# AC servo motor, 400 W, with timing pulley

## Who it is for
Builders of packaging and assembly machines order this belt-axis motor from our web shop, new or as a spare. They fit it themselves. A torn lead or a loose pulley on arrival comes straight back.

## Drive
- 400 W at the shaft: 1.3 N m up to 3,000 rpm, 3.8 N m peak, 5,000 rpm at most
- Three phases from the customer's 200 V amplifier, which also does the fusing and stopping; no holding brake
- High rotor inertia: at least 0.55e-4 kg m²
- At least 500,000 positions a turn, over one RS-485 pair with a 5 V supply; starts without hunting for its position

## Must fit
- Machine plate: 50 mm H7 bore, four M4 screws on a 70 mm circle; the motor goes in with its pulley on
- Shaft for customers' own wheels: 14 h6, 30 mm from the mounting face, 5 x 5 key, M5 thread in the end
- Belt: HTD 5M, 12 mm wide, 17 teeth at the motor, centred 21 ±1 mm from the mounting face
- Two leads with 4-way and 6-way plugs, 4.14 mm pitch
- Room: 135 mm behind the mounting face, bends of the leads included; 66 mm wide, with the leads free to leave to one side; above the axis, 50 mm for hard parts and 65 mm for leads
- 1.7 kg at most

## Loads and surroundings
- 245 N belt pull, and 98 N along the shaft either way, for 15,000 hours at 3,000 rpm
- An 80 N tug on either lead
- Full load in air of 40 °C, on an aluminium plate of 250 x 250 x 6 mm
- IP65 except at shaft and plugs; oil splash at the mounting face

## Making
- 50,000 a year, in a small-motor works
- No coils laid or joined by hand
- One side slide at most in any mould or die

# The design

## What belt and amplifier ask

Seventeen teeth of 5 mm give a pitch diameter of 85/π = 27.06 mm. The belt pulls 1.3/0.01353 = 96 N at rated torque and 281 N at peak. The peak is above the 245 N that the brief sets for 15,000 hours, so I check it separately.

I allow 0.05 N m for friction and iron loss, so the air gap must give 1.35 N m. At 2.6 A, the voltage between lines at 5,000 rpm is 1.35 x 524/(√3 x 2.6) = 157 V. That leaves 43 V under a 200 V amplifier for the winding's resistance and inductance; the inductance must still be worked out.

## Inertia without length

Shaft, cores, magnets and pulley come to about 0.30e-4 kg m². A longer rotor gains about 0.47e-6 per mm, so reaching 0.55e-4 would take 53 mm more, and the motor would overrun its 135 mm.

A steel ring 53 mm across does it in space that is otherwise idle. Its rim reaches forward over the front bearing's boss, and its hub lies under the coil ends. It adds 0.35e-4, for 0.65e-4 in all. It can't pass the 31 mm stator bore, so the rotor goes in from the front.

## A stator that machines can wind and join

Twelve separate tooth segments are easy to wind, but they put twelve joints in the yoke, and the 0.5 mm air gap would depend on how round they assemble. I choose closed rings: 144 sheets of 0.35 mm M270-35A, interlocked in the die. A flat needle 1.2 mm wide winds through 2 mm slot mouths, so a lane of 1.4 mm stays free between coils.

Each tooth takes 52 turns of 0.53 mm wire, with four coils in series a phase. The resistance is 208 turns x 0.129 m x 0.078 ohm/m = 2.1 ohm. The coil ends wrap round 24 pins moulded into the rear insulator, and a ring-shaped circuit board links them, so nobody joins coils by hand.

The rotor has eight poles of crowned neodymium magnets in two rows, on sintered cores. With 12 slots and 8 poles, cogging repeats every 15°, so the rows stand 7.5° apart to cancel its main part. A cross pin backs up each core's bond; at peak it carries 1.9/0.017 = 112 N a side.

## Getting the heat out

Copper loses 3 x 2.6² x 2.1 = 43 W cold and about 55 W hot. With iron and friction I count on 70 W. Epoxy fills the stator, and the housing is shrunk over the stack, so the heat has no air gap to cross on its way out.

The housing is extruded 6063. A die-cast one would need 1.5° of draft, which over 85.5 mm is 2.2 mm a side, as much as the wall beside the stack. Steel would add about 0.38 kg and break the mass limit.

The shrink is 0.06 to 0.16 mm. Heating by 73 °C takes off 55 x 11.5e-6 x 73 = 0.05 mm, so the loosest fit keeps only about 0.01 mm, and roughness may use that up. The dowel in the stack's top groove then holds it: 3.8/0.0272 = 140 N at peak, or 45 MPa of shear in 2 mm of hardened steel.

## Bearings that protect the encoder's gap

The belt pulls 20.75 mm ahead of the mounting face. The bearings' middles lie 9.8 and 91.5 mm behind it, so 245 N puts 337 N on the front one, a 6202, and 92 N on the rear one, a 6001.

The code disc turns 0.4 mm from its detector. If the front bearing located the shaft, the different growth of housing and shaft over 82 mm would shift the disc by about 0.07 mm. So the rear bearing locates, held between a shoulder and a circlip, and the front one floats under a wave washer of about 60 N.

The C45 shaft is weakest at the keyway's inner end. Taken as 11 mm round, it sees 245 x 15.75/131 = 29 MPa of bending and 15 MPa of torsion at peak. Doubled for the keyway's notch, they combine to √(58² + 3 x 30²) = 78 MPa, under a third of C45's bending fatigue limit of about 250 MPa.

## Half a million positions

Counting edges alone would need 125,000 lines. On a track of 12.2 mm radius they would lie 0.6 µm apart, too fine to read across a 0.4 mm gap. A glass disc with 1,024 lines gives sine and cosine instead, and the board divides each line by 1,024, for 1,048,576 positions. Three more tracks tell the amplifier where the magnets stand at power-up.

## Leads that stay inside the room

A lead leaving straight back needs a bend of about 25 mm. Behind a cover that ends at 118.5 mm, it would reach 147 mm. So both leave forward: the power lead from a cap on the housing, the encoder lead from a sloping hood on the rear cover.

In the cap, two ribs and a saddle close to 5.3 mm on the 6.5 mm power lead. The encoder lead has a crimped ferrule, bought for 120 N, trapped under a plate. The earth core lies in a loop with 12 mm more slack than the phases, so it is the last to go taut.

## A pulley that must arrive tight

The pulley is 6061 with a key and two M3 set screws in thread lock. Its flanges stand 14.5 mm apart for the 12 mm belt. At 32 mm across they pass the plate's 50 mm bore. Whether the screws keep the pulley tight through transport and reversing peaks is to be tested.

## Shapes that the tools ask for

At 50,000 a year, dies and moulds suit the end shields and covers. The A380 end shields have 0.5 mm of stock on machined faces, and spigot and bearing seat are turned in one chucking, which keeps the air gap even. The covers are PBT-GF30 with about 1° of draft. Only the encoder cover needs a slide, for its hood.

O-rings of 1 mm cord in 0.8 mm grooves seal the spigots. Flat gaskets under cover and cap are squeezed by a fifth, set by collars that stand on metal. A lip seal in the pilot faces outward, against the splash.

## Order of assembly, and service

1. Cap, line and wind the stack, and solder on its board.
2. Shrink the housing over it, solder the phases through the open rear, and pour the resin.
3. Guide the finished rotor in between centres, since the magnets pull hard. Fit the front flange, the rear bracket, then the oil seal and the cable cap.
4. Fit encoder base, hub and disc. Centre the disc under a camera and bond it; fit the dust ring and the board; set the zero; close the cover.
5. Fit key, pulley and plugs.

The pulley comes off with two set screws. The stator can't be rewound, and a new disc needs the camera, so a customer swaps the whole motor.

## Check against the brief

- **Torque, power and speed:** to be tested, the belt at peak torque included. 1.3 N m x 314 rad/s is 408 W; the peak depends on how far the iron saturates.
- **Inertia:** met by calculation, 0.65e-4 kg m².
- **Positions and start:** to be tested. 1,048,576 a turn by calculation, with tracks for the start; the board's chips aren't drawn. The lead has cores for the RS-485 pair and the 5 V supply.
- **Plate, shaft, belt and plugs:** met. Pilot 50 h7, four 4.5 mm holes on 70 mm; shaft 14 h6 x 30 with 5 x 5 key and M5; plugs of 4 and 6 ways at 4.14 mm; the belt's middle is at 20.75 mm.
- **Room:** met. 120.9 mm behind the face over the screw heads, 60.1 mm wide over the label, 43.4 mm above the axis, and about 55 mm with the leads, which the customer turns aside before the plate.
- **Mass:** met. 1.43 kg planned; a sum of the pieces gives about 1.5 kg.
- **Shaft loads and life:** bearing fatigue life met by calculation at the stated loads; the life of grease and lip seal is to be tested. With the highest preload and inward thrust, the rear bearing carries about 325 N equivalent: (5,100/325)³ million turns is about 21,000 hours at 3,000 rpm.
- **Lead pull:** to be tested, the power lead's grip above all.
- **Heat:** to be tested. I estimate 93 °C at the frame and 98 °C at the encoder board, whose sockets are good for 105 °C.
- **IP65, and the lip seal against oil splash:** to be tested.
- **Volume and tooling:** met; coils are machine-wound, and no tool has more than one slide.

At peak torque the belt pulls 281 N, or about 350 N if pretension adds a quarter. Shaft and bearings would stand that even all the time. The keyway's end sees 350 x 15.75/131 = 42 MPa of bending, or 99 MPa with notch and torsion, against the same 250 MPa. The front bearing carries 337 x 350/245 = 481 N, and (7,650/481)³ million turns are about 22,000 hours at 3,000 rpm; the rear one carries 131 N instead of 92 N, so 325 + 0.56 x 39 = 347 N equivalent, for about 17,600 hours. The belt itself must still be checked at this pull before release.

Weak spots that stay open:

- At its tightest, the shrink strains the housing to about 0.16/55 x 69,000 = 200 MPa on average, and its thin walls more. 6063-T6 is only guaranteed to yield above 170 MPa. Before release the stack needs a closer tolerance on its outside, or the housing a stronger alloy, and the thinnest wall its own sum.
- Outward thrust above the preload takes up the rear bearing's end play, an estimated 0.075 mm of the disc's 0.4 mm gap. About 0.32 mm is left, and the encoder's signal must be tested there.

design.py (build123d, millimetres) builds the pieces and their assembly, and ends with product, the parts list, where each made piece names the folder of its shop programs. Its other words: bodies: what moves as one, the first standing still; joins: how the copies of a body hold; joints: a tree, each at 0 in the pose drawn; cables: drawn only; order: each copy with the way it comes from, and how far; show: about six seconds of the product at work; stands: false if it is held, hung or bolted down; mounted: what a wall, door or bench holds; in_place: wound, tied or threaded where it sits; carries: the load of its use; yearly: how many are made in a year; spec: the ratings, loads, sizes and flows of such a product; drives: what moves each axis; tolerances: datums, sizes and fits that matter, by piece. Part 1 of 3:

FILE: design.py
"""AC servo motor, 400 W, 60 mm flange, high inertia, with a timing pulley on its shaft.

The shaft lies along +x and the mounting face is x = 0. Round pieces are built about their own z axis."""

import math

from build123d import *


# ---------------------------------------------------------------- body section
FRAME = 60
AXIS_Z = FRAME / 2
CHANNEL, CHANNEL_R, LOBE_R = 9.5, 5, 2  # corner channels, for the mounting screws and their key
BAND_W, BAND_DEPTH, BAND_RAMP = 24.6, 0.3, 0.6  # shallow band along each side
LOBE_SCREW = (16.5, 26)  # a screw in each lobe: the body's in four of them, the cover's in the others
M3_CLEAR, M25_CLEAR, M2_CLEAR = 3.4, 2.9, 2.2
LEAD_IN, EDGE_BREAK = 0.4, 0.3
CAST_STOCK = 0.5  # on the machined faces of die castings
CAST_DRAFT, CORE_DRAFT, MOULD_DRAFT, SHUT_OFF = 1.5, 3, 1, 4

# ---------------------------------------------------------------- front flange: 60 mm servo flange, pilot 50 h7, 4 x M4 on 70
FLANGE_T, EAR_T, EAR_R = 7.5, 6.5, 4.5
PILOT_D, PILOT_H = 50, 3
MOUNT_PCD, MOUNT_HOLE = 70, 4.5
NOTCH_W, NOTCH_DEPTH = 6.2, 3.3  # open pockets for the body screws' heads
SEAL_D, SEAL_W, SEAL_SUNK = 28, 4, 0.4
SEAL_LIP_D = 24  # shoulder that the oil seal stops on
SPIGOT_L, SPIGOT_PLAY, SPIGOT_WALL = 3.5, 0.02, 2.7
CORD, GROOVE_DEPTH, GROOVE_W, GROOVE_AT = 1, 0.8, 1.4, 0.8  # O-rings in both spigots
FRONT_BOSS_D, FLANGE_WEB = 40, 2.8
RIB_T, RIBS, RIB_R, ROOT_R = 2, 4, 0.7, 0.6

# ---------------------------------------------------------------- housing
HOUSING_L = 85.5
STATOR_SEAT, REAR_SEAT = 55, 54  # the stack stops on the step between them
BODY_THREAD = 9
RECESS_D, RECESS_X = 56.4, (-80.5, -89)  # keeps the wall 1.5 mm clear of the winding's terminals, and keys the resin
LEAD_SLOT_W, PHASE_PITCH = 4, 4.8  # way for the phase wires
GROMMET_RIM, GROMMET_L, GROMMET_GRIP, CORE_GRIP = 0.8, 2.6, 0.2, 0.1
EARTH_AT, EARTH_TURN = (-86, 12), 305
STATOR_DOWEL, STATOR_DOWEL_TIP_R, DOWEL_GRIP = (2, 4), 26.9, 0.01  # clocks the stator below, and sets the lead's saddle above

# ---------------------------------------------------------------- rear bracket
BRACKET_T = 4.5
BRACKET_WEB, BEARING_WALL = 3, 2
REAR_BOSS_D, REGISTER_D = 33, 24
CLIP_GROOVE_D, CLIP_GROOVE_W, CLIP_T, CLIP_LAND = 29.4, 1.3, 1.2, 2.1  # DIN 472, 28 mm bore

# ---------------------------------------------------------------- bearings: bore, outside, width, inner ring's outside
FRONT_BEARING = (15, 35, 11, 21.4)  # 6202
REAR_BEARING = (12, 28, 8, 17.1)  # 6001
WAVE_OD, WAVE_ID, WAVE_T, WAVE_H = 34.6, 27, 0.4, 1.7  # it presses with 60 N at that height; 2.8 high when free, and 57 N a mm
WAVE_ROOM = 1.5  # the bearings' width tolerance and play open it to the washer's working height
FLOAT_PLAY, BOND_PLAY = 0.02, 0.02  # the front outer ring slides in its seat, the rear one is bonded

# ---------------------------------------------------------------- encoder cover, lead plate and bush
COVER_L, WALL, COVER_EDGE_R = 20.2, 2, 1
GASKET_T, SQUEEZE = 1, 0.2  # under cover and cap
COVER_STOP_D, STOP_PLAY = 5.4, 0.3  # collars round the screws stand on the metal, and set the squeeze
COVER_BOSS_R, COVER_CORE_D = 4.6, 4
HEAD_ROOM_W, HEAD_ROOM_L = 6.4, 3.6  # notches over the rear body screws
HOOD_W, HOOD_FRONT, HOOD_BACK = 33, 33.9, 38.5  # raised lead exit: its width, and its heights over the axis
SLOPE, SLOPE_L, SEAT_L = 30, 16, 14.4  # the hood's sloping front, and the part of it that the lead leaves in the middle of
SEAT_MORE = 1  # the lead's way and the bush reach further up the slope, for the ferrule
HOOD_RIB_W, HOOD_HOLE, HOOD_HOLE_L, HOOD_POCKET_TOP = 4.4, 1.8, 7.6, 37.4
PLATE_T, PLATE_RIM, PLATE_SCREW_X = 2.6, 1, 9
BUSH_D, BUSH_SHEET = 8.6, 1
POWER_LEAD_D, ENCODER_LEAD_D, LEAD_GRIP = 6.5, 6.2, 0.3
POWER_CORE_D, SIGNAL_CORE_D = 1.6, 0.8  # 0.75 and 0.08 mm2
FERRULE_FLANGE, FERRULE_T, FERRULE_L, FERRULE_BITE = (13.2, 9.4), 0.5, 4, 0.7  # crimped on the encoder lead
LEDGE_RIB = (1.8, 2)  # two of them carry its flange

# ---------------------------------------------------------------- cable cap
CAP_FRONT_X, CAP_L, CAP_W, CAP_TOP = -63, 33, 34, 43  # top: over the axis
CAP_SKIRT, CAP_SIDE_RUN, CAP_BACK_RUN, CAP_R = 5.4, 2.8, 8.5, 1
CAP_SCREW, CAP_POCKET_W = (-12.5, 12), 6  # the screws, from the middle of the cap's front edge
CAP_BOSS_D, CAP_RIB_T = 8, 1.2
GRIP_X, GRIP_PITCH, RIB_BITE = -7.2, 4.8, 0.8  # cord grip: two ribs of the cap bite the lead's jacket
JAW_W, JAW_FLOOR, JAW_H, JAW_BITE = 6.1, 1.6, 4, 0.4  # the saddle's two jaws close their arches, to 5.3 high on the 6.5 lead
CAP_STOP_D, CAP_FOOT_D, CAP_FOOT = 4.6, 2.4, (-5, 9)  # two collars and two feet stand on the housing
ARCH_W, LEAD_HIGH = 8.6, 4.4
COLLAR_W, COLLAR_T = 12, 2  # the power bush's collar, inside the cap
WINDOW_X, WINDOW = -23.2, (9.4, 30)  # in the cap's gasket
GATE_ROOM = 0.8  # in the gasket, each side of the saddle, for the stub of its gate
SEAL_RIB_X = -28.8  # presses the gasket on the housing, ahead of its joint with the bracket

# ---------------------------------------------------------------- stator: an interlocked stack of closed rings; a needle winds 52 turns on each of its 12 teeth
# Warm, the shaft gives 1.3 N m at 2.6 A and 3.8 N m at 7.8 A rms, with 160 V between lines at 5000 rpm; 2.1 ohm a phase cold.
TEETH, SHEET_T, SHEETS = 12, 0.35, 144
STACK_FRONT_X = -27.3
BORE_D, SHRINK = 31, 0.1
TOOTH_W, SHOE_X, YOKE_X, MOUTH_W, SLOT_R = 4, 16.5, 24.5, 2, 0.3
NEEDLE_LANE = 1.4  # stays free between two coils, for a flat needle 1.2 wide
LOCKS, LOCK_R, LOCK_D, LOCK_H, LOCK_GRIP = 6, 25.65, 1.2, 0.2, 0.02  # half-sheared pegs, which the die presses into the pits of the next sheet
LOCK_ROOM = (1.5, 0.4)  # in the front insulator, over the last sheet's pegs
BACK_GROOVE_W, BACK_GROOVE_X, BACK_GROOVE_TURNS = 2.05, 25.9, (90, 210, 270, 330)  # for the winder's chuck, the insulators' keys and, on top, the housing's dowel
LINER_T, LINER_LAP = 0.2, 2.5  # the film laps each insulator, for 2.5 mm of creepage to the stack
SADDLE_H, SADDLE_R, SADDLE_WALL = 3.2, 0.7, 1.2
CHEEK_H, FRONT_WALL_H, REAR_WALL_H, WALL_R, CHEEK_DRAFT = 5.3, 6.6, 7.2, 26.8, 0.5  # each coil lies between an inner cheek and the outer wall
LUG_L, LUG_PLAY, LUG_TIP, LUG_TAPER = 1.6, 0.04, 0.6, 20  # four keys in the stack's grooves let each insulator go on one way only
TERMINAL_AT, TERMINAL_D, TERMINAL_L = (25.45, 2.3), 0.8, 6.7  # a pin for the start of each coil, and one for its finish
TERMINAL_FOOT, WRAP_Z, WRAP_NOTCH = 2.8, 5.6, 2.2  # over the stack: the pin's lower end, and the floor of the notch in which the wire is wrapped round it
COIL_PLAY, WIRE_D = 0.1, 0.53  # the bare wire; 0.576 over its enamel (IEC 60317, grade 1)
RESIN_SKIN, RESIN_STEP_D = 0.4, 34  # the wider bore clears the rear bearing's boss
RING_BOARD_D, RING_BOARD_BORE, RING_BOARD_T = 53.6, 35, 1.6
COIL_HOLE, PHASE_HOLE, PHASE_R = 1.2, 1.7, 20.2
FORK_D, FORK_H, FORK_SHANK_D, FORK_TAIL, FORK_SLOT = 2.2, 1.9, 1.5, 0.4, 1.2  # solder terminals that the phase wires lie straight in

# ---------------------------------------------------------------- rotor: 8 poles in two skewed rows
POLES, SKEW = 8, 7.5
CORE_D, CORE_BORE, CORE_L, CORE_PLAY = 24, 16, 25.3, 0.03  # the sintered cores slip on and are bonded
CORE_DOWEL, CORE_KEYWAY_W, CORE_KEYWAY_R = (3, 18), 3.05, 9.3  # a cross pin drives each core and sets its skew
PIN_RIDGE = 0.05  # its grooved middle third grips a drilled hole
CORE_RIB_W, CORE_RIB_H = 1.5, 0.4
MAGNET_H, MAGNET_EDGE, GLUE_GAP = 2.75, 2.2, 0.05
ROTOR_D = 30
INERTIA_D, INERTIA_BORE, INERTIA_HUB_D, INERTIA_L = 53, 19, 28, 8.4  # its hub lies under the coil ends
INERTIA_WEB, INERTIA_RIM_BORE, INERTIA_RIM_L = 2.7, 42, 4.6  # its rim reaches forward over the front bearing's boss

# ---------------------------------------------------------------- shaft: 14 h6 x 30, key 5 x 5 (DIN 6885), M5 in the end
SHAFT_D, SHAFT_TIP_X, SHAFT_CHAMFER = 14, 30, 0.5
KEY_W, KEY_H, KEY_L, KEYWAY_DEPTH = 5, 5, 25, 3
TIP_THREAD, HUB_THREAD = 10, 7
COLLAR_D, COLLAR_L, WAIST_D = 21, 1.3, 15
STUB_D, STUB_L, STUB_PLAY, CLAMP_GAP = 8, 7, 0.02, 0.3
BEARING_GRIP, PRESS_GRIP = 0.01, 0.04
RELIEF_W, RELIEF_DEPTH = 1.2, 0.2

# ---------------------------------------------------------------- pulley: HTD 5M, 17 teeth, for a belt 12 wide
PULLEY_TEETH, BELT_PITCH, PITCH_LINE = 17, 5, 0.57
TOOTH_DEPTH, GROOVE_R, TIP_R = 2.15, 1.63, 0.5  # clears the belt's tooth, 3.05 wide and 2.06 high
PULLEY_X, PULLEY_FACE = 11.7, 14.5
RIM_D, RIM_T, RIM_FLARE = 32, 1.2, 10
NECK_D, NECK_PLAY, BEAD_D, BEAD_H = 21, 0.1, 21.8, 0.6
BEAD_GAP = 40  # degrees to each side of the keyway in which the neck is not swaged
PULLEY_PLAY, HUB_KEYWAY, KEY_PLAY = 0.02, 2.3, 0.03
SET_SCREW_D, SET_SCREW_L, SET_SCREW_PITCH, SET_SCREW_TURN = 3, 3, 7.5, 90  # two in one groove, square to the key

# ---------------------------------------------------------------- encoder; heights from the bracket's rear face
BASE_D, BASE_T, BASE_BORE, BASE_PILOT_L, BASE_PLAY = 42, 3, 16, 1.5, 0.02
BASE_SCREW_R, BASE_EAR_W, BASE_SLOT_L = 23.7, 8, 1.2
POST_R, POST_D, POST_H, POST_TURNS, POST_THREAD, POST_HOLE = 17.2, 4.6, 8.6, (30, 150, 270), 5.2, 6.4
TRACK_R, TRACK_TURN = 12.2, 210  # where detector and emitter read the disc
DETECTOR, DETECTOR_PLAY, LINK_W, LINK_DEPTH = (5.6, 7, 1.8), 0.2, 5.5, 1.2
DISC_D, DISC_BORE, DISC_T, DISC_CLEAR, LIGHT_GAP = 28.5, 12, 1, 0.6, 0.4  # the disc's gaps to the base and to the detector, with room for the rear bearing's end play
DISC_PLAY = 0.4  # room to centre the disc by its track
HUB_D, HUB_TOP, HUB_END_T = 15, 8, 2.6
HOLDER_H, HOLDER_T, HOLDER_PLAY = 8.4, 1.2, 0.1  # lower than the posts, which carry the board
LED_D, LED_RIM_D, LED_RIM_T, LED_L, LED_LEGS, LED_HOLE = 4.7, 5.4, 0.4, 5.2, 2.54, 0.8  # TO-46 can
LENS_D, LENS_H, LED_STAND = 4, 1.2, 0.5  # the can stands clear of the board's pads
BOARD_D, BOARD_BORE, BOARD_T = 42, 7, 1.6
SOCKET, SOCKET_R, SOCKET_TURN, SOCKET_PITCH = (11.3, 6.1, 2), 16.2, 330, 1.5  # Molex Pico-Lock, 5 ways, side entry
LINK_SOCKET, LINK_SOCKET_R, LINK_END_W, LINK_T = (15.2, 5.3, 1.9), 16.5, 11, 0.3  # Molex Easy-On, 10 ways at 1

# ---------------------------------------------------------------- plugs (Mini Universal Mate-N-Lok), tie and labels
PLUG_PITCH, PLUG_L, PLUG_BODY_L, PLUG_WALL, SILO_W = 4.14, 23.7, 14, 1.5, 3.7
CAVITY_D, LEDGE_D, LEDGE_AT = 3, 2.2, (9, 12)
LATCH_W, LATCH_T, LATCH_HIGH = 4.6, 1.2, 4.6
POWER_PLUG_AT, POWER_PLUG_WAY = (-49, 146, 15), (0.86, 0.51, 0)
ENCODER_PLUG_AT, ENCODER_PLUG_WAY, ENCODER_PLUG_UP = (-38.5, 95.5, 66), (0.21, 0.84, -0.49), (-0.43, -0.37, -0.82)
TIE_AT, TIE_W, TIE_T, TIE_BITE, TIE_HEAD = (-26.5, 2, 70.3), 2.5, 1.1, 0.3, (4.7, 4.5, 3.2)
LABEL_T, LABEL_R = 0.1, 0.6
NAMEPLATE, WARNING_SIDE, WARNING_AT = (18.6, 24), 15, (-49, 0.7)

# ---------------------------------------------------------------- what follows from these
HOUSING_REAR_X = -FLANGE_T - HOUSING_L
BRACKET_REAR_X = HOUSING_REAR_X - BRACKET_T
STOP_H = GASKET_T * (1 - SQUEEZE)
COVER_X = BRACKET_REAR_X - STOP_H
SEAL_X = PILOT_H - SEAL_SUNK - SEAL_W
WAVE_X = -FLANGE_WEB
FRONT_BEARING_X = WAVE_X - WAVE_ROOM - FRONT_BEARING[2]  # rear faces of the bearings
REAR_BEARING_X = BRACKET_REAR_X + BEARING_WALL
COLLAR_X = FRONT_BEARING_X - COLLAR_L
STACK_L = SHEETS * SHEET_T
STACK_REAR_X = STACK_FRONT_X - STACK_L
RING_BOARD_X = STACK_REAR_X - REAR_WALL_H
LEAD_SLOT_X = RING_BOARD_X - RING_BOARD_T - POWER_CORE_D / 2
LEAD_SLOT = (2 * PHASE_PITCH + LEAD_SLOT_W, LEAD_SLOT_W)
STATOR_DOWEL_X = CAP_FRONT_X + GRIP_X
CORE_ROWS = [(STACK_FRONT_X - CORE_L, -SKEW / 2), (STACK_FRONT_X - 2 * CORE_L, SKEW / 2)]  # rear face and turn of each core
STUB_X = REAR_BEARING_X + CLAMP_GAP
SHAFT_REAR_X = STUB_X - STUB_L
CLIP_Z = REAR_BEARING_X - HOUSING_REAR_X + REAR_BEARING[2]
REAR_BOSS_L = CLIP_Z + CLIP_GROOVE_W + CLIP_LAND
CAP_Z = FRAME + STOP_H
CAP_H = AXIS_Z + CAP_TOP - CAP_Z
JAW_L = GRIP_PITCH + CAP_RIB_T
SADDLE_WINDOW = (JAW_L + STOP_PLAY, JAW_W + 2 * GATE_ROOM)
FERRULE_Z = -BUSH_SHEET * SQUEEZE / 2  # over the hood's slope
PULLEY_PITCH_D = PULLEY_TEETH * BELT_PITCH / math.pi
PULLEY_D = PULLEY_PITCH_D - 2 * PITCH_LINE
NECK_L = RIM_T + BEAD_H
PULLEY_L = PULLEY_FACE + 2 * NECK_L
DISC_Z = BASE_T + DISC_CLEAR
DETECTOR_Z = DISC_Z - LIGHT_GAP - DETECTOR[2]
BOARD_Z = BASE_T + POST_H
HOLDER_BORE = 2 * POST_R + POST_D + 2 * HOLDER_PLAY
LED_TUBE_L = LED_L + 0.8
HALF_SLOT = 180 / TEETH

UP = (Align.CENTER, Align.CENTER, Align.MIN)
DOWN = (Align.CENTER, Align.CENTER, Align.MAX)


def tan(degrees):
    return math.tan(math.radians(degrees))


def polar(radius, degrees):
    return radius * math.cos(math.radians(degrees)), radius * math.sin(math.radians(degrees))


def turned(point, degrees):
    c, s = polar(1, degrees)
    return point[0] * c - point[1] * s, point[0] * s + point[1] * c


def pinwheel(point):
    return [turned(point, 90 * k) for k in range(4)]


# Seen from the shaft's end. Seen from behind, the two patterns change places.
BODY_SCREWS = pinwheel(LOBE_SCREW)
COVER_SCREWS = pinwheel((-LOBE_SCREW[0], LOBE_SCREW[1]))
MOUNT_HOLES = pinwheel(polar(MOUNT_PCD / 2, 45))
BASE_SCREWS = [(BASE_SCREW_R, 0), (-BASE_SCREW_R, 0)]
POSTS = [polar(POST_R, turn) for turn in POST_TURNS]
CAP_SCREWS = [(CAP_SCREW[0], side * CAP_SCREW[1]) for side in (1, -1)]
CAP_FEET = [(CAP_FOOT[0], side * CAP_FOOT[1]) for side in (1, -1)]
PLATE_SCREWS = [(PLATE_SCREW_X, 0), (-PLATE_SCREW_X, 0)]
TOOTH_TURNS = [2 * HALF_SLOT * k for k in range(TEETH)]
TERMINALS = [(TERMINAL_AT[0], side * TERMINAL_AT[1]) for side in (1, -1)]
COIL_PINS = [turned(at, turn) for turn in TOOTH_TURNS for at in TERMINALS]
LOCK_PLACES = [polar(LOCK_R, 360 / LOCKS * k) for k in range(LOCKS)]
PHASE_EYES = [(x, math.sqrt(PHASE_R ** 2 - x ** 2)) for x in (PHASE_PITCH, 0, -PHASE_PITCH)]  # U, V and W, on the connection board
SET_SCREWS = [(PULLEY_L + side * SET_SCREW_PITCH) / 2 for side in (-1, 1)]
SLOPE_RUN, SLOPE_RISE = polar(SLOPE_L, SLOPE)
RIDGE = Vector(0, HOOD_FRONT + SLOPE_RISE, SLOPE_RUN)  # this and the hood's two planes lie in the cover
SLOPE_PLANE = Plane(Vector(0, HOOD_FRONT, 0) + Vector(0, *polar(SEAT_L / 2, 90 - SLOPE)), (-1, 0, 0), (0, *polar(1, -SLOPE)))
ROOF_PLANE = Plane(RIDGE, (1, 0, 0), (0, COVER_L - SLOPE_RUN, RIDGE.Y - HOOD_BACK))


# ================================================================ sketches that several pieces share
def half_section(*corners):
    """Half the section of a round piece, from its (radius, z) corners."""
    with BuildSketch(Plane.XZ) as section:
        Polygon(*corners, align=None)
    return section.sketch


def facing_down(z):
    return Plane((0, 0, z), (1, 0, 0), (0, 0, -1))


def drafted(sketch, length, angle, start_r=0, end_r=0):
    """A prism on the sketch that narrows by a mould's draft; with a negative angle it widens. Either end may be rounded."""
    prisms = []
    for face in sketch.faces():
        along = Axis(face.center(), face.normal_at())
        with BuildPart() as prism:
            extrude(face, amount=length)
            draft(prism.faces().sort_by(along)[1:-1], Plane(face), angle)
            for end, radius in ((0, start_r), (-1, end_r)):
                if radius:
                    fillet(prism.faces().sort_by(along)[end].edges(), radius)
        prisms.append(prism.part)
    return prisms


def body_outline():
    """The square with a channel in each corner."""
    with BuildSketch() as outline:
        Rectangle(FRAME, FRAME)
        with GridLocations(FRAME, FRAME, 2, 2):
            Rectangle(2 * CHANNEL, 2 * CHANNEL, mode=Mode.SUBTRACT)
        fillet(outline.vertices().group_by(SortBy.DISTANCE)[-1], LOBE_R)
        fillet(outline.vertices().group_by(SortBy.DISTANCE)[0], CHANNEL_R)
    return outline.sketch


def head_notch(x, width):
    """A pocket round the screw in the top lobe at x, open to the side."""
    with BuildSketch() as notch:
        with Locations((x, LOBE_SCREW[1] + width)):
            SlotCenterToCenter(2 * width, width, rotation=90)
    return notch.sketch


def spigot_corners(seat, z, way):
    """The turned spigot that centres an end shield in the housing: from its root at z, with an O-ring groove and a lead-in."""
    r = (seat - SPIGOT_PLAY) / 2
    floor = seat / 2 - GROOVE_DEPTH
    steps = [(r, 0), (r, GROOVE_AT), (floor, GROOVE_AT), (floor, GROOVE_AT + GROOVE_W), (r, GROOVE_AT + GROOVE_W), (r, SPIGOT_L - LEAD_IN), (r - LEAD_IN, SPIGOT_L)]
    return [(radius, z + way * along) for radius, along in steps]


def trough_section(inner, outer, floor, top):
    """The cored room between a bearing boss and a spigot, with draft and round corners."""
    lean = abs(top - floor) * tan(CORE_DRAFT)
    with BuildSketch(Plane.XZ) as section:
        Polygon((inner, top), (inner + lean, floor), (outer - lean, floor), (outer, top), align=None)
        fillet([v for v in section.vertices() if abs(v.Y - floor) < 1e-6], 1)
    return section.sketch


# ================================================================ front flange
def flange_casting():
    """As it leaves the die, which parts behind the ears."""
    s, boss_end = CAST_STOCK, FRONT_BEARING_X - CAST_STOCK
    spigot_end, spigot_bore = -FLANGE_T - SPIGOT_L - s, STATOR_SEAT / 2 - SPIGOT_WALL
    with BuildPart() as casting:
        with BuildSketch(Plane.XY.offset(-EAR_T)):
            RectangleRounded(FRAME, FRAME, EAR_R)
        extrude(amount=EAR_T + s, taper=CAST_DRAFT)
        add(drafted(facing_down(-EAR_T) * body_outline(), FLANGE_T - EAR_T + s, CAST_DRAFT))  # pad that meets the housing
        revolve(half_section((0, PILOT_H + s), (PILOT_D / 2 + s - 0.1, PILOT_H + s), (PILOT_D / 2 + s + 0.1, 0), (STATOR_SEAT / 2 + s + 0.1, -FLANGE_T),
                             (STATOR_SEAT / 2 + s - 0.1, spigot_end), (FRONT_BOSS_D / 2, spigot_end), (FRONT_BOSS_D / 2 - 0.2, boss_end), (0, boss_end)), Axis.Z)
        fillet(casting.edges(Select.NEW), ROOT_R)
        revolve(trough_section(FRONT_BOSS_D / 2, spigot_bore, -FLANGE_WEB, spigot_end), Axis.Z, mode=Mode.SUBTRACT)
        with BuildSketch(facing_down(-FLANGE_WEB + 0.5)) as ribs:  # ribs
            with PolarLocations((FRONT_BOSS_D / 2 + spigot_bore) / 2, RIBS):
                Rectangle(spigot_bore - FRONT_BOSS_D / 2 + 2, RIB_T + 0.5)
        add(drafted(ribs.sketch, FLANGE_T - FLANGE_WEB + 0.5, CORE_DRAFT, end_r=RIB_R))
        fillet(casting.edges(Select.NEW), ROOT_R)
        seat, seal = FRONT_BEARING[1] / 2 - s, SEAL_D / 2 - s
        revolve(half_section((0, PILOT_H + s), (seal + 0.1, PILOT_H + s), (seal - 0.15, SEAL_X + s), (SEAL_LIP_D / 2 - s, SEAL_X + s), (SEAL_LIP_D / 2 - s + 0.15, WAVE_X - s),
                             (seat - 0.3, WAVE_X - s), (seat + 0.25, boss_end), (0, boss_end)), Axis.Z, mode=Mode.SUBTRACT)
        with BuildSketch(Plane.XY.offset(-NOTCH_DEPTH)) as notches:
            with PolarLocations(0, 4):
                add(head_notch(LOBE_SCREW[0], NOTCH_W))
        add(drafted(notches.sketch, NOTCH_DEPTH + s, -CORE_DRAFT, start_r=0.3), mode=Mode.SUBTRACT)
        with Locations(*[(x, y, -EAR_T) for x, y in MOUNT_HOLES]):  # cored, then drilled
            Cone(MOUNT_HOLE / 2 - s - 0.1, MOUNT_HOLE / 2 - s + 0.3, EAR_T + s, align=UP, mode=Mode.SUBTRACT)
    return casting.part


def flange_front_corners():
    return [(PILOT_D / 2 - LEAD_IN, PILOT_H), (PILOT_D / 2, PILOT_H - LEAD_IN), (PILOT_D / 2, 0)]


def seal_seat_corners():
    return [(SEAL_D / 2 + LEAD_IN, PILOT_H), (SEAL_D / 2, PILOT_H - LEAD_IN), (SEAL_D / 2, SEAL_X), (SEAL_LIP_D / 2, SEAL_X)]


def front_seat_corners():
    seat = (FRONT_BEARING[1] + FLOAT_PLAY) / 2
    return [(seat + LEAD_IN, FRONT_BEARING_X), (seat, FRONT_BEARING_X + LEAD_IN), (seat, WAVE_X), (SEAL_LIP_D / 2, WAVE_X)]


def make_front_flange():
    spigot_end, trough = -FLANGE_T - SPIGOT_L, STATOR_SEAT / 2 - SPIGOT_WALL - 1
    with BuildPart() as flange:
        add(flange_casting())
        # mounting face, pilot and bores
        revolve(half_section((0, PILOT_H + 1), (FRAME, PILOT_H + 1), (FRAME, 0), *flange_front_corners()[::-1], *seal_seat_corners(), *front_seat_corners()[::-1],
                             (trough, FRONT_BEARING_X), (trough, FRONT_BEARING_X - 1), (0, FRONT_BEARING_X - 1)), Axis.Z, mode=Mode.SUBTRACT)
        # pad and spigot
        revolve(half_section((FRAME, -FLANGE_T), *spigot_corners(STATOR_SEAT, -FLANGE_T, -1), (trough, spigot_end), (trough, spigot_end - 1), (FRAME, spigot_end - 1)), Axis.Z, mode=Mode.SUBTRACT)
        with Locations(*MOUNT_HOLES):
            Hole(MOUNT_HOLE / 2)
        with Locations(*BODY_SCREWS):
            Hole(M3_CLEAR / 2)
        face = flange.faces().filter_by(Plane.XY).filter_by_position(Axis.Z, 0, 0)[0]
        chamfer(face.edges().filter_by(lambda e: (e @ 0).length > PILOT_D / 2 + 1), EDGE_BREAK)  # round the mounting face and its holes
    return flange.part


# ================================================================ housing
def housing_outline():
    with BuildSketch() as outline:
        add(body_outline())
        with PolarLocations(FRAME / 2, 2):
            Polygon((0, -BAND_W / 2 - BAND_RAMP), (0, BAND_W / 2 + BAND_RAMP), (-BAND_DEPTH, BAND_W / 2), (-BAND_DEPTH, -BAND_W / 2), align=None, mode=Mode.SUBTRACT)
    return outline.sketch


def housing_bore_corners():
    step, front, rear = STACK_REAR_X + FLANGE_T, STATOR_SEAT / 2, REAR_SEAT / 2
    return [(front + LEAD_IN, 0), (front, -LEAD_IN), (front, step), (rear, step), (rear, LEAD_IN - HOUSING_L), (rear + LEAD_IN, -HOUSING_L)]


def on_housing(x, y):
    """A place on the top face, in the housing's own coordinates."""
    return y, FRAME / 2, x + FLANGE_T


HOUSING_TOP_HOLES = [(on_housing(CAP_FRONT_X + x, y), 2.5) for x, y in CAP_SCREWS] + [(on_housing(*EARTH_AT), 3)]


def make_housing():
    with BuildPart() as housing:
        extrude(housing_outline(), amount=-HOUSING_L)
        revolve(half_section((0, 0), *housing_bore_corners(), (0, -HOUSING_L)), Axis.Z, mode=Mode.SUBTRACT)
        with Locations((0, 0, RECESS_X[0] + FLANGE_T)):
            Cylinder(RECESS_D / 2, RECESS_X[0] - RECESS_X[1], align=DOWN, mode=Mode.SUBTRACT)
        for z, align in ((0, DOWN), (-HOUSING_L, UP)):  # M3, for the end shields
            with Locations(*[(x, y, z) for x, y in BODY_SCREWS]):
                Cylinder(3 / 2, BODY_THREAD, align=align, mode=Mode.SUBTRACT)
                Cylinder(2.5 / 2, BODY_THREAD + 1.5, align=align, mode=Mode.SUBTRACT)
        with BuildSketch(Plane(on_housing(LEAD_SLOT_X, 0), (1, 0, 0), (0, 1, 0))):
            SlotOverall(*LEAD_SLOT)
        extrude(amount=-FRAME / 6, mode=Mode.SUBTRACT)
        for at, d in [*HOUSING_TOP_HOLES, (on_housing(STATOR_DOWEL_X, 0), STATOR_DOWEL[0])]:  # for the cap, the earth tag and the dowel
            with Locations(Plane(at, (1, 0, 0), (0, 1, 0))):
                Cylinder(d / 2, FRAME / 6, align=DOWN, mode=Mode.SUBTRACT)
    return housing.part


# ================================================================ rear bracket
def bracket_casting():
    """As it leaves the die, which parts at the face toward the housing."""
    s, floor, spigot_bore = CAST_STOCK, BRACKET_WEB - BRACKET_T, REAR_SEAT / 2 - SPIGOT_WALL
    shoulder, seat = BEARING_WALL - BRACKET_T + s, REAR_BEARING[1] / 2 - s
    with BuildPart() as casting:
        add(drafted(facing_down(s) * body_outline(), BRACKET_T + 2 * s, CAST_DRAFT))
        revolve(half_section((0, 0), (REAR_SEAT / 2 + s + 0.1, 0), (REAR_SEAT / 2 + s - 0.1, SPIGOT_L + s), (REAR_BOSS_D / 2, SPIGOT_L + s),
                             (REAR_BOSS_D / 2 - 0.2, REAR_BOSS_L + s), (0, REAR_BOSS_L + s)), Axis.Z)
        fillet(casting.edges(Select.NEW), ROOT_R)
        revolve(trough_section(REAR_BOSS_D / 2, spigot_bore, floor, SPIGOT_L + s), Axis.Z, mode=Mode.SUBTRACT)
        with BuildSketch(Plane.XY.offset(floor - 0.5)) as ribs:  # ribs
            with PolarLocations((REAR_BOSS_D / 2 + spigot_bore) / 2, RIBS, 45):
                Rectangle(spigot_bore - REAR_BOSS_D / 2 + 2, RIB_T + 0.3)
        add(drafted(ribs.sketch, 1.5 - floor, CORE_DRAFT, end_r=RIB_R))
        fillet(casting.edges(Select.NEW), ROOT_R)
        with Locations(*[(x, y, floor - 0.5) for x, y in BASE_SCREWS]):  # bosses for the encoder's screws
            Cone(2.9, 2.7, 0.5 - floor + 2, align=UP)
        revolve(half_section((0, REAR_BOSS_L + s), (seat + 0.25, REAR_BOSS_L + s), (seat - 0.3, shoulder), (REGISTER_D / 2 - s, shoulder),
                             (REGISTER_D / 2 - s - 0.2, -BRACKET_T - s), (0, -BRACKET_T - s)), Axis.Z, mode=Mode.SUBTRACT)
    return casting.part


def rear_seat_corners():
    seat, shoulder, register = (REAR_BEARING[1] + BOND_PLAY) / 2, BEARING_WALL - BRACKET_T, REGISTER_D / 2
    return [(seat + LEAD_IN, REAR_BOSS_L), (seat, REAR_BOSS_L - LEAD_IN), (seat, shoulder), (register, shoulder), (register, LEAD_IN - BRACKET_T), (register + LEAD_IN, -BRACKET_T)]


def make_rear_bracket():
    trough = REAR_SEAT / 2 - SPIGOT_WALL - 1
    with BuildPart() as bracket:
        add(bracket_casting())
        # face, spigot, bearing seat, the encoder's register and the rear face
        revolve(half_section((0, REAR_BOSS_L + 1), (FRAME, REAR_BOSS_L + 1), (FRAME, 0), *spigot_corners(REAR_SEAT, 0, 1), (trough, SPIGOT_L), (trough, REAR_BOSS_L),
                             *rear_seat_corners(), (FRAME, -BRACKET_T), (FRAME, -BRACKET_T - 1), (0, -BRACKET_T - 1)), Axis.Z, mode=Mode.SUBTRACT)
        with Locations((0, 0, CLIP_Z)):
            Cylinder(CLIP_GROOVE_D / 2, CLIP_GROOVE_W, align=UP, mode=Mode.SUBTRACT)
        for places, d in ((BODY_SCREWS, M3_CLEAR), (COVER_SCREWS, 3), (BASE_SCREWS, 2.5)):
            with Locations(*places):
                Hole(d / 2)
    return bracket.part


# ================================================================ encoder cover: z runs rearward from its rim
def cover_room():
    """The inside, at the rim: an even wall, and a boss in each lobe."""
    with BuildSketch() as room:
        Rectangle(FRAME - 2 * WALL, 2 * LOBE_SCREW[0])
        Rectangle(2 * LOBE_SCREW[0], FRAME - 2 * WALL)
        Circle(math.hypot(*[FRAME / 2 - CHANNEL + CHANNEL_R] * 2) - CHANNEL_R - WALL)
        Rectangle(FRAME - 2 * WALL, FRAME - 2 * WALL, mode=Mode.INTERSECT)
        with Locations(*BODY_SCREWS, *COVER_SCREWS):
            Circle(COVER_BOSS_R, mode=Mode.SUBTRACT)
        fillet(room.vertices(), 1.2)
    return room.sketch


def head_rooms():
    """Notches over the four rear body screws, each open to the side and to its channel."""
    with BuildSketch() as notch:
        add(head_notch(-LOBE_SCREW[0], HEAD_ROOM_W))
        with Locations((-LOBE_SCREW[0] - HEAD_ROOM_W / 2, LOBE_SCREW[1] + HEAD_ROOM_W / 2)):
            RectangleRounded(2 * HEAD_ROOM_W, 2 * HEAD_ROOM_W, HEAD_ROOM_W / 2 - 0.1)
    with BuildSketch() as notches:
        with PolarLocations(0, 4):
            add(notch.sketch)
    return notches.sketch


def hood_cores():
    """What the slide forms under the lead plate: the lead's way with the ferrule's two ledges, and a pocket each side of it."""
    middle_z = SLOPE_PLANE.origin.Z + polar(SEAT_MORE / 2, SLOPE)[0]
    with BuildSketch(Plane((0, RIDGE.Y, middle_z), (1, 0, 0), (0, -1, 0))) as pockets:
        Rectangle(HOOD_W - 2 * WALL, polar(SEAT_L + SEAT_MORE - 2 * WALL, SLOPE)[0])
        with Locations(*PLATE_SCREWS):
            Rectangle(HOOD_RIB_W, SLOPE_L, mode=Mode.SUBTRACT)
        fillet(pockets.vertices(), 0.8)
    left, middle, right = pockets.sketch.faces().sort_by(Axis.X)
    depth = RIDGE.Y - FRAME / 2
    with BuildPart() as ledges:
        with BuildSketch(Plane((0, FRAME / 2 - WALL - 2, middle_z), (1, 0, 0), (0, 1, 0))):
            with GridLocations(2 * PLATE_SCREW_X - HOOD_RIB_W, 0, 2, 1):
                Rectangle(2 * LEDGE_RIB[0], LEDGE_RIB[1])
        extrude(amount=depth + WALL + 2, taper=MOULD_DRAFT / 2)
        split(bisect_by=SLOPE_PLANE.offset(FERRULE_Z - FERRULE_T), keep=Keep.BOTTOM)
    with BuildPart() as lead_way:
        add(drafted(middle, depth + WALL + 1, MOULD_DRAFT / 2))
        add(ledges.part, mode=Mode.SUBTRACT)
    return drafted(Sketch([left, right]), depth, MOULD_DRAFT / 2, end_r=0.5) + [lead_way.part]


def cover_moulding():
    with BuildPart() as cover:
        with BuildSketch():  # the hood
            with Locations((0, RIDGE.Y)):
                Rectangle(HOOD_W, 2 * (RIDGE.Y - FRAME / 2 + WALL))
        extrude(amount=COVER_L, taper=MOULD_DRAFT)
        split(bisect_by=SLOPE_PLANE, keep=Keep.BOTTOM)
        split(bisect_by=ROOF_PLANE, keep=Keep.BOTTOM)
        add(drafted(body_outline(), COVER_L, MOULD_DRAFT))
        fillet(cover.faces().sort_by(Axis.Z)[-1].edges(), COVER_EDGE_R)
        add(drafted(cover_room(), COVER_L - WALL, MOULD_DRAFT, end_r=ROOT_R), mode=Mode.SUBTRACT)
        add(drafted(head_rooms(), HEAD_ROOM_L, SHUT_OFF, end_r=0.4), mode=Mode.SUBTRACT)
        with Locations(*COVER_SCREWS):  # the lobes behind the notches are cored out
            Cone(COVER_CORE_D / 2 + 0.2, COVER_CORE_D / 2, COVER_L - WALL, align=UP, mode=Mode.SUBTRACT)
        with Locations(*[(x, y, -STOP_H) for x, y in BODY_SCREWS]):
            Cone(COVER_STOP_D / 2 - 0.03, COVER_STOP_D / 2, STOP_H, align=UP)
            Cone(M3_CLEAR / 2 + 0.2, M3_CLEAR / 2, STOP_H + COVER_L, align=UP, mode=Mode.SUBTRACT)
        add(hood_cores(), mode=Mode.SUBTRACT)
        with BuildSketch(facing_down(COVER_L)) as pockets:  # the hood's back is cored out
            with Locations((0, -(FRAME / 2 + HOOD_POCKET_TOP) / 2)):
                RectangleRounded(HOOD_W - 2 * WALL - 0.8, HOOD_POCKET_TOP - FRAME / 2, 1)
        add(drafted(pockets.sketch, COVER_L - polar(SEAT_L + SEAT_MORE - WALL, SLOPE)[0] - WALL + 0.4, MOULD_DRAFT / 2, end_r=ROOT_R), mode=Mode.SUBTRACT)
    return cover.part


def make_encoder_cover():
    with BuildPart() as cover:
        add(cover_moulding())
        with Locations(SLOPE_PLANE):  # for the lead plate's tapping screws
            with Locations(*PLATE_SCREWS):
                Hole(HOOD_HOLE / 2, HOOD_HOLE_L)
    return cover.part


def make_cover_gasket():
    with BuildPart() as gasket:
        with BuildSketch():
            add(body_outline())
            add(head_rooms(), mode=Mode.SUBTRACT)
            with BuildSketch(mode=Mode.SUBTRACT) as window:
                Circle(FRAME / 2 - 3)
                with Locations(*BODY_SCREWS, *COVER_SCREWS):
                    Circle(HEAD_ROOM_W / 2 + 3, mode=Mode.SUBTRACT)
                fillet(window.vertices(), 2)
            with Locations(*BODY_SCREWS):
                Circle((COVER_STOP_D + STOP_PLAY) / 2, mode=Mode.SUBTRACT)
        extrude(amount=GASKET_T)
    return gasket.part


def make_lead_plate():
    """z stands on the hood's slope."""
    with BuildPart() as plate:
        with BuildSketch():
            with Locations((0, (SLOPE_L - SEAT_L) / 2 - 0.25)):
                RectangleRounded(HOOD_W - 0.2, SLOPE_L - 0.5, 0.8)
        extrude(amount=PLATE_T, taper=2 * MOULD_DRAFT)
        fillet(plate.faces().sort_by(Axis.Z)[-1].edges(), 0.4)
        split(bisect_by=Plane(Location(SLOPE_PLANE).inverse() * Location(ROOF_PLANE)), keep=Keep.BOTTOM)  # it carries the hood's roof on
        with BuildSketch():  # bed for the bush's sheet
            with Locations((0, SEAT_MORE / 2)):
                RectangleRounded(HOOD_W - 0.2 - 2 * PLATE_RIM, SEAT_L + SEAT_MORE - 2 * PLATE_RIM, 0.5)
        extrude(amount=BUSH_SHEET * (1 - SQUEEZE), taper=CORE_DRAFT, mode=Mode.SUBTRACT)
        Cone(BUSH_D / 2, BUSH_D / 2 - 0.3, PLATE_T, align=UP, mode=Mode.SUBTRACT)
        with Locations(*PLATE_SCREWS):
            Hole(2.5 / 2)
    return plate.part


def make_encoder_bush():
    """A sheet that seals the hood, and a sleeve that the plate squeezes onto the lead."""
    bore = (ENCODER_LEAD_D - LEAD_GRIP) / 2
    with BuildPart() as bush:
        with BuildSketch():
            with Locations((0, SEAT_MORE / 2)):
                RectangleRounded(HOOD_W - 2 * PLATE_RIM - 0.6, SEAT_L + SEAT_MORE - 2 * PLATE_RIM - 0.4, 0.5)
            with Locations(*PLATE_SCREWS):
                Circle(2.6 / 2, mode=Mode.SUBTRACT)
        extrude(amount=BUSH_SHEET)
        Cone(BUSH_D / 2 + 0.1, BUSH_D / 2 - 0.15, PLATE_T, align=UP)
        Hole(bore)
    return bush.part


def make_lead_ferrule():
    """Crimped on the encoder lead. Its flange lies on the hood's ledges, under bush and plate, and takes pull, push and twist."""
    bore = (ENCODER_LEAD_D - FERRULE_BITE) / 2
    with BuildPart() as ferrule:
        with BuildSketch():
            RectangleRounded(*FERRULE_FLANGE, 1)
        extrude(amount=-FERRULE_T)
        with BuildSketch():
            RegularPolygon(bore + FERRULE_T, 6, major_radius=False)
        extrude(amount=-FERRULE_L)
        Hole(bore)
    return ferrule.part


# ================================================================ cable cap: origin under the middle of its front edge
def cap_form(inset):
    """The cap's outside, or with an inset its inside."""
    side, back = math.atan2(CAP_SIDE_RUN, CAP_H - CAP_SKIRT), math.atan2(CAP_BACK_RUN, CAP_H - CAP_SKIRT)
    with BuildPart() as form:
        with BuildSketch():
            with Locations((-CAP_L / 2, 0)):
                RectangleRounded(CAP_L - 2 * inset, CAP_W - 2 * inset, CAP_R)
        extrude(amount=CAP_H - inset, taper=1.5 * MOULD_DRAFT)
        for way in (1, -1):
            split(bisect_by=Plane((0, way * (CAP_W / 2 - 0.15), CAP_SKIRT), z_dir=(0, way * math.cos(side), math.sin(side))).offset(-inset), keep=Keep.BOTTOM)
        split(bisect_by=Plane((0.15 - CAP_L, 0, CAP_SKIRT), z_dir=(-math.cos(back), 0, math.sin(back))).offset(-inset), keep=Keep.BOTTOM)
    return form.part


def cap_pocket(width):
    with BuildSketch() as pockets:
        for x, y in CAP_SCREWS:
            with Locations((x, y + math.copysign(CAP_POCKET_W, y))):
                SlotCenterToCenter(2 * CAP_POCKET_W, width, rotation=90)
    return pockets.sketch


def arch(width, x):
    """The lead's arch, across the cap at x; it opens a little toward the foot."""
    flare = LEAD_HIGH * tan(SHUT_OFF)
    with BuildSketch(Plane.YZ.offset(x)) as opening:
        with Locations((0, LEAD_HIGH)):
            Circle(width / 2)
        split(bisect_by=Plane.XZ.offset(-LEAD_HIGH), keep=Keep.BOTTOM)
        Polygon((-width / 2 - flare, 0), (width / 2 + flare, 0), (width / 2, LEAD_HIGH), (-width / 2, LEAD_HIGH), align=None)
    return opening.sketch


def cap_room():
    """The inside, round the screws' bosses, the feet, the cord grip's two ribs and the sealing rib."""
    with BuildPart() as room:
        add(cap_form(WALL))
        fillet(room.faces().sort_by(Axis.Z)[-1].edges(), ROOT_R)
        add(drafted(Pos(0, 0, CAP_SKIRT - WALL) * cap_pocket(CAP_POCKET_W + 3), CAP_H, -MOULD_DRAFT), mode=Mode.SUBTRACT)
        add(drafted(cap_pocket(CAP_BOSS_D), CAP_SKIRT, -MOULD_DRAFT), mode=Mode.SUBTRACT)
        with BuildSketch() as ribs:
            with Locations((GRIP_X + GRIP_PITCH / 2, 0), (GRIP_X - GRIP_PITCH / 2, 0), (SEAL_RIB_X, 0)):
                Rectangle(CAP_RIB_T, CAP_W)
        add(drafted(ribs.sketch, CAP_H, -MOULD_DRAFT / 2), mode=Mode.SUBTRACT)
        with Locations(*CAP_FEET):
            Cone(CAP_FOOT_D / 2, CAP_FOOT_D / 2 + CAP_H * tan(MOULD_DRAFT), CAP_H, align=UP, mode=Mode.SUBTRACT)
        extrude(arch(ARCH_W, 1), amount=-WALL - 2)
        extrude(arch(POWER_LEAD_D - RIB_BITE, GRIP_X), amount=JAW_L / 2 + 0.5, both=True)
    return room.part


def make_cable_cap():
    with BuildPart() as cap:
        add(cap_form(0))
        fillet([e for e in cap.faces().sort_by(Axis.Z)[-1].edges() if e.length > 5], 0.6)
        add(cap_room(), mode=Mode.SUBTRACT)
        add(drafted(Pos(0, 0, CAP_SKIRT) * cap_pocket(CAP_POCKET_W), CAP_H, -MOULD_DRAFT, start_r=0.4), mode=Mode.SUBTRACT)
        for places, d in ((CAP_SCREWS, CAP_STOP_D), (CAP_FEET, CAP_FOOT_D)):
            with Locations(*places):
                Cone(d / 2 - 0.03, d / 2, STOP_H, align=DOWN)
        with Locations(*[(x, y, -STOP_H) for x, y in CAP_SCREWS]):
            Cone(M25_CLEAR / 2 + 0.1, M25_CLEAR / 2, STOP_H + CAP_SKIRT, align=UP, mode=Mode.SUBTRACT)
    return cap.part


def make_lead_saddle():
    """The cord grip's lower half: it stands on the housing, over the dowel, and its jaws enter the arches of the cap's ribs."""
    with BuildPart() as saddle:
        with BuildSketch():
            RectangleRounded(JAW_L, JAW_W, 0.6)
        extrude(amount=JAW_H, taper=2 * MOULD_DRAFT)
        with BuildSketch(Plane.YZ):
            with Locations((0, STOP_H + LEAD_HIGH + JAW_BITE)):
                Circle((POWER_LEAD_D - RIB_BITE) / 2)
        extrude(amount=JAW_L, both=True, mode=Mode.SUBTRACT)
        with BuildSketch(Plane.XY.offset(JAW_FLOOR)) as between:
            Rectangle(GRIP_PITCH - CAP_RIB_T - 0.3, 2 * JAW_W)
        add(drafted(between.sketch, JAW_H, -2 * MOULD_DRAFT, start_r=0.4), mode=Mode.SUBTRACT)
        Hole(STATOR_DOWEL[0] / 2 + 0.1)
    return saddle.part


def make_cap_gasket():
    with BuildPart() as gasket:
        with BuildSketch():
            with Locations((-CAP_L / 2, 0)):
                RectangleRounded(CAP_L, CAP_W, CAP_R)
            with Locations((WINDOW_X, 0)):
                RectangleRounded(*WINDOW, 2, mode=Mode.SUBTRACT)
            with Locations((GRIP_X, 0)):
                RectangleRounded(*SADDLE_WINDOW, 0.5, mode=Mode.SUBTRACT)
            for places, d in ((CAP_SCREWS, CAP_STOP_D), (CAP_FEET, CAP_FOOT_D)):
                with Locations(*places):
                    Circle((d + STOP_PLAY) / 2, mode=Mode.SUBTRACT)
        extrude(amount=GASKET_T)
    return gasket.part


def make_slot_grommet():
    """Fills the housing's slot round the three phase wires, and holds back the resin; z = 0 lies on the housing."""
    with BuildPart() as grommet:
        with BuildSketch():
            SlotOverall(*[size + 2 * GROMMET_RIM for size in LEAD_SLOT])
        extrude(amount=GROMMET_RIM)
        with BuildSketch():
            SlotOverall(*[size + GROMMET_GRIP for size in LEAD_SLOT])
        extrude(amount=-GROMMET_L)
        chamfer(grommet.faces().sort_by(Axis.Z)[0].edges(), 0.3)
        with GridLocations(PHASE_PITCH, 0, 3, 1):
            Hole((POWER_CORE_D - CORE_GRIP) / 2)
    return grommet.part


def make_power_bush():
    """In the cap's coordinates: a neck in the arch, and a collar behind the wall."""
    with BuildPart() as bush:
        extrude(arch(ARCH_W + 0.2, -WALL - 0.2), amount=WALL - 0.6)
        extrude(arch(COLLAR_W - 1.6, -WALL - 0.2), amount=0.2 - COLLAR_T)
        with Locations(Plane((0, 0, LEAD_HIGH), z_dir=(1, 0, 0))):
            Hole((POWER_LEAD_D - LEAD_GRIP) / 2, depth=CAP_L)
    return bush.part


# ================================================================ stator: the first tooth lies along +x
def slot(inset=0.0):
    """The slot between the first two teeth, less an inset all round."""
    flank = [(x, TOOTH_W / 2 + inset) for x in (SHOE_X + inset, YOKE_X - inset)]
    inner, outer = [(x, x * tan(HALF_SLOT)) for x, _ in flank]
    with BuildSketch() as room:
        Polygon(inner, *flank, outer, *[turned((x, -y), 2 * HALF_SLOT) for x, y in flank[::-1]], align=None)
        fillet(room.vertices(), SLOT_R - inset)
    return room.sketch


def mouth(width=MOUTH_W):
    """The way from the bore into that slot."""
    with BuildSketch() as opening:
        with PolarLocations(SHOE_X, 1, HALF_SLOT):
            Rectangle(2 * MOUTH_W, width)
    return opening.sketch


def back_grooves(play=0.0):
    with BuildSketch() as grooves:
        with Locations(*[Rot(0, 0, turn) * Pos(BACK_GROOVE_X + play, 0) for turn in BACK_GROOVE_TURNS]):
            RectangleRounded(BACK_GROOVE_W, BACK_GROOVE_W - 2 * play, SLOT_R, align=(Align.MIN, Align.CENTER))
    return grooves.sketch

def make_stator_sheet():
    with BuildPart() as sheet:
        with BuildSketch():
            Circle((STATOR_SEAT + SHRINK) / 2)
            Circle(BORE_D / 2, mode=Mode.SUBTRACT)
            with PolarLocations(0, TEETH):
                add([slot(), mouth()], mode=Mode.SUBTRACT)
            add(back_grooves(), mode=Mode.SUBTRACT)
        extrude(amount=SHEET_T)
        with Locations(*LOCK_PLACES):
            Cylinder((LOCK_D + LOCK_GRIP) / 2, SHEET_T + LOCK_H, align=UP)
            Cylinder(LOCK_D / 2, LOCK_H, align=UP, mode=Mode.SUBTRACT)
    return sheet.part


def make_slot_liner():
    """Lines one slot, and leaves the needle's lane open."""
    with BuildPart() as liner:
        with BuildSketch():
            add(slot())
            add([slot(LINER_T), mouth(NEEDLE_LANE)], mode=Mode.SUBTRACT)
        extrude(amount=STACK_L / 2 + LINER_LAP, both=True)
    return liner.part


def inner_cheeks():
    """An insulator's cheeks in plan, one over each shoe."""
    with BuildSketch() as cheeks:
        RegularPolygon(SHOE_X, TEETH, major_radius=False, rotation=HALF_SLOT)
        Circle(BORE_D / 2, mode=Mode.SUBTRACT)
        with PolarLocations(0, TEETH):
            add(mouth(), mode=Mode.SUBTRACT)
    return cheeks.sketch


def outer_wall():
    """An insulator's wall in plan, over the yoke."""
    with BuildSketch() as wall:
        Circle(WALL_R)
        RegularPolygon(YOKE_X, TEETH, major_radius=False, rotation=HALF_SLOT, mode=Mode.SUBTRACT)
    return wall.sketch


def wrap_notches():
    with BuildSketch(Plane.XY.offset(WRAP_Z)) as notches:
        with PolarLocations(0, TEETH):
            with Locations(*TERMINALS):
                Rectangle(2 * WRAP_NOTCH, WRAP_NOTCH)
    return notches.sketch


def saddle_plan():
    with BuildSketch() as plan:
        with Locations(((SHOE_X + YOKE_X) / 2, 0)):
            Rectangle(YOKE_X - SHOE_X + 1, TOOTH_W)
    return plan.sketch


def saddle_cores():
    with BuildSketch() as pockets:
        with PolarLocations((SHOE_X + YOKE_X) / 2, TEETH):
            RectangleRounded(YOKE_X - SHOE_X - SADDLE_WALL, TOOTH_W - 2 * SADDLE_WALL, 0.5)
    return drafted(pockets.sketch, SADDLE_H - SADDLE_WALL, 2 * MOULD_DRAFT, end_r=0.3)


def lock_rooms():
    with BuildSketch() as rooms:
        with Locations(*LOCK_PLACES):
            Circle(LOCK_ROOM[0] / 2)
    return drafted(rooms.sketch, LOCK_ROOM[1], CORE_DRAFT)


def insulator_ring(wall_h):
    """Caps one end of the stack, with a saddle over each tooth; z = 0 lies on the stack."""
    with BuildPart() as saddle:
        extrude(saddle_plan(), amount=SADDLE_H, taper=CHEEK_DRAFT)
        fillet(saddle.edges().filter_by(Axis.X).group_by(Axis.Z)[-1], SADDLE_R)
    with BuildPart() as ring:
        add(drafted(outer_wall(), wall_h, CHEEK_DRAFT))
        with PolarLocations(0, TEETH):
            add(saddle.part)
        add(drafted(inner_cheeks(), CHEEK_H, CHEEK_DRAFT))
        add(saddle_cores(), mode=Mode.SUBTRACT)
        with BuildSketch():  # the keys, each with a tapered tip
            add(back_grooves(LUG_PLAY))
            Circle(WALL_R, mode=Mode.INTERSECT)
        extrude(amount=LUG_L, dir=(0, 0, -1))
        add(drafted(Sketch(ring.faces().group_by(Axis.Z)[0]), LUG_TIP, LUG_TAPER))
    return ring.part


def make_tooth_insulator():
    """For the front end."""
    with BuildPart() as insulator:
        add(insulator_ring(FRONT_WALL_H))
        add(lock_rooms(), mode=Mode.SUBTRACT)
    return insulator.part


def terminal_ring():
    """For the rear end: its wall carries the connection board, and is notched at each terminal."""
    with BuildPart() as ring:
        add(insulator_ring(REAR_WALL_H))
        add(drafted(wrap_notches(), REAR_WALL_H - WRAP_Z, -MOULD_DRAFT), mode=Mode.SUBTRACT)
    return ring.part


def make_terminal_insulator():
    """Moulded round the coils' terminal pins."""
    with BuildPart() as insulator:
        add(terminal_ring())
        with Locations(*[(x, y, TERMINAL_FOOT) for x, y in COIL_PINS]):
            add(make_terminal_pin(), mode=Mode.SUBTRACT)
    return insulator.part


def make_terminal_pin():  # its foot is knurled
    with BuildPart() as pin:
        Cylinder(TERMINAL_D / 2, TERMINAL_L, align=UP)
        chamfer(pin.edges().filter_by(GeomType.CIRCLE), 0.3)
    return pin.part


BOBBIN_W = TOOTH_W + 2 * LINER_T  # what a coil is wound on
WRAP_D, WRAP_H = TERMINAL_D + 2 * WIRE_D, 2 * WIRE_D


def winding():
    """A coil's outside: its layers fill the half slots up to the needle's lanes. z = 0 is the stack's rear face."""
    inner, outer = SHOE_X + LINER_T + COIL_PLAY, YOKE_X - LINER_T - COIL_PLAY
    build = outer * tan(HALF_SLOT) - NEEDLE_LANE / 2 / polar(1, HALF_SLOT)[0] - BOBBIN_W / 2
    with BuildPart() as coil:
        with BuildSketch(Plane((outer, 0, STACK_L / 2), (0, 1, 0), (-1, 0, 0))) as layer:
            RectangleRounded(BOBBIN_W + 2 * build, STACK_L + 2 * (SADDLE_H + build), SADDLE_R + build)
        add(drafted(layer.sketch, outer - inner, HALF_SLOT))
        with Locations(*[(x, y, -WRAP_Z - WRAP_H / 2 - 0.1) for x, y in TERMINALS]):  # start and finish, two turns round their pins
            Cylinder(WRAP_D / 2, WRAP_H)
            Cylinder(WIRE_D / 2, WRAP_NOTCH, rotation=(0, 90, 0), align=DOWN)
    return coil.part


def make_coil():
    with BuildPart() as coil:
        add(winding())
        with BuildSketch(Plane((0, 0, STACK_L / 2), (0, 1, 0), (1, 0, 0))):
            RectangleRounded(BOBBIN_W, STACK_L + 2 * SADDLE_H, SADDLE_R)
        extrude(amount=YOKE_X, mode=Mode.SUBTRACT)
        with Locations(*TERMINALS):
            Hole(TERMINAL_D / 2)
    return coil.part


def insulator_room(wall_h):
    """The room that an insulator takes in the resin."""
    with BuildPart() as room:
        extrude(outer_wall(), amount=wall_h)
        extrude(inner_cheeks(), amount=CHEEK_H)
        with BuildSketch():
            with PolarLocations(0, TEETH):
                add(saddle_plan())
        extrude(amount=SADDLE_H)
        if wall_h == REAR_WALL_H:
            extrude(wrap_notches(), amount=wall_h, mode=Mode.SUBTRACT)
    return room.part
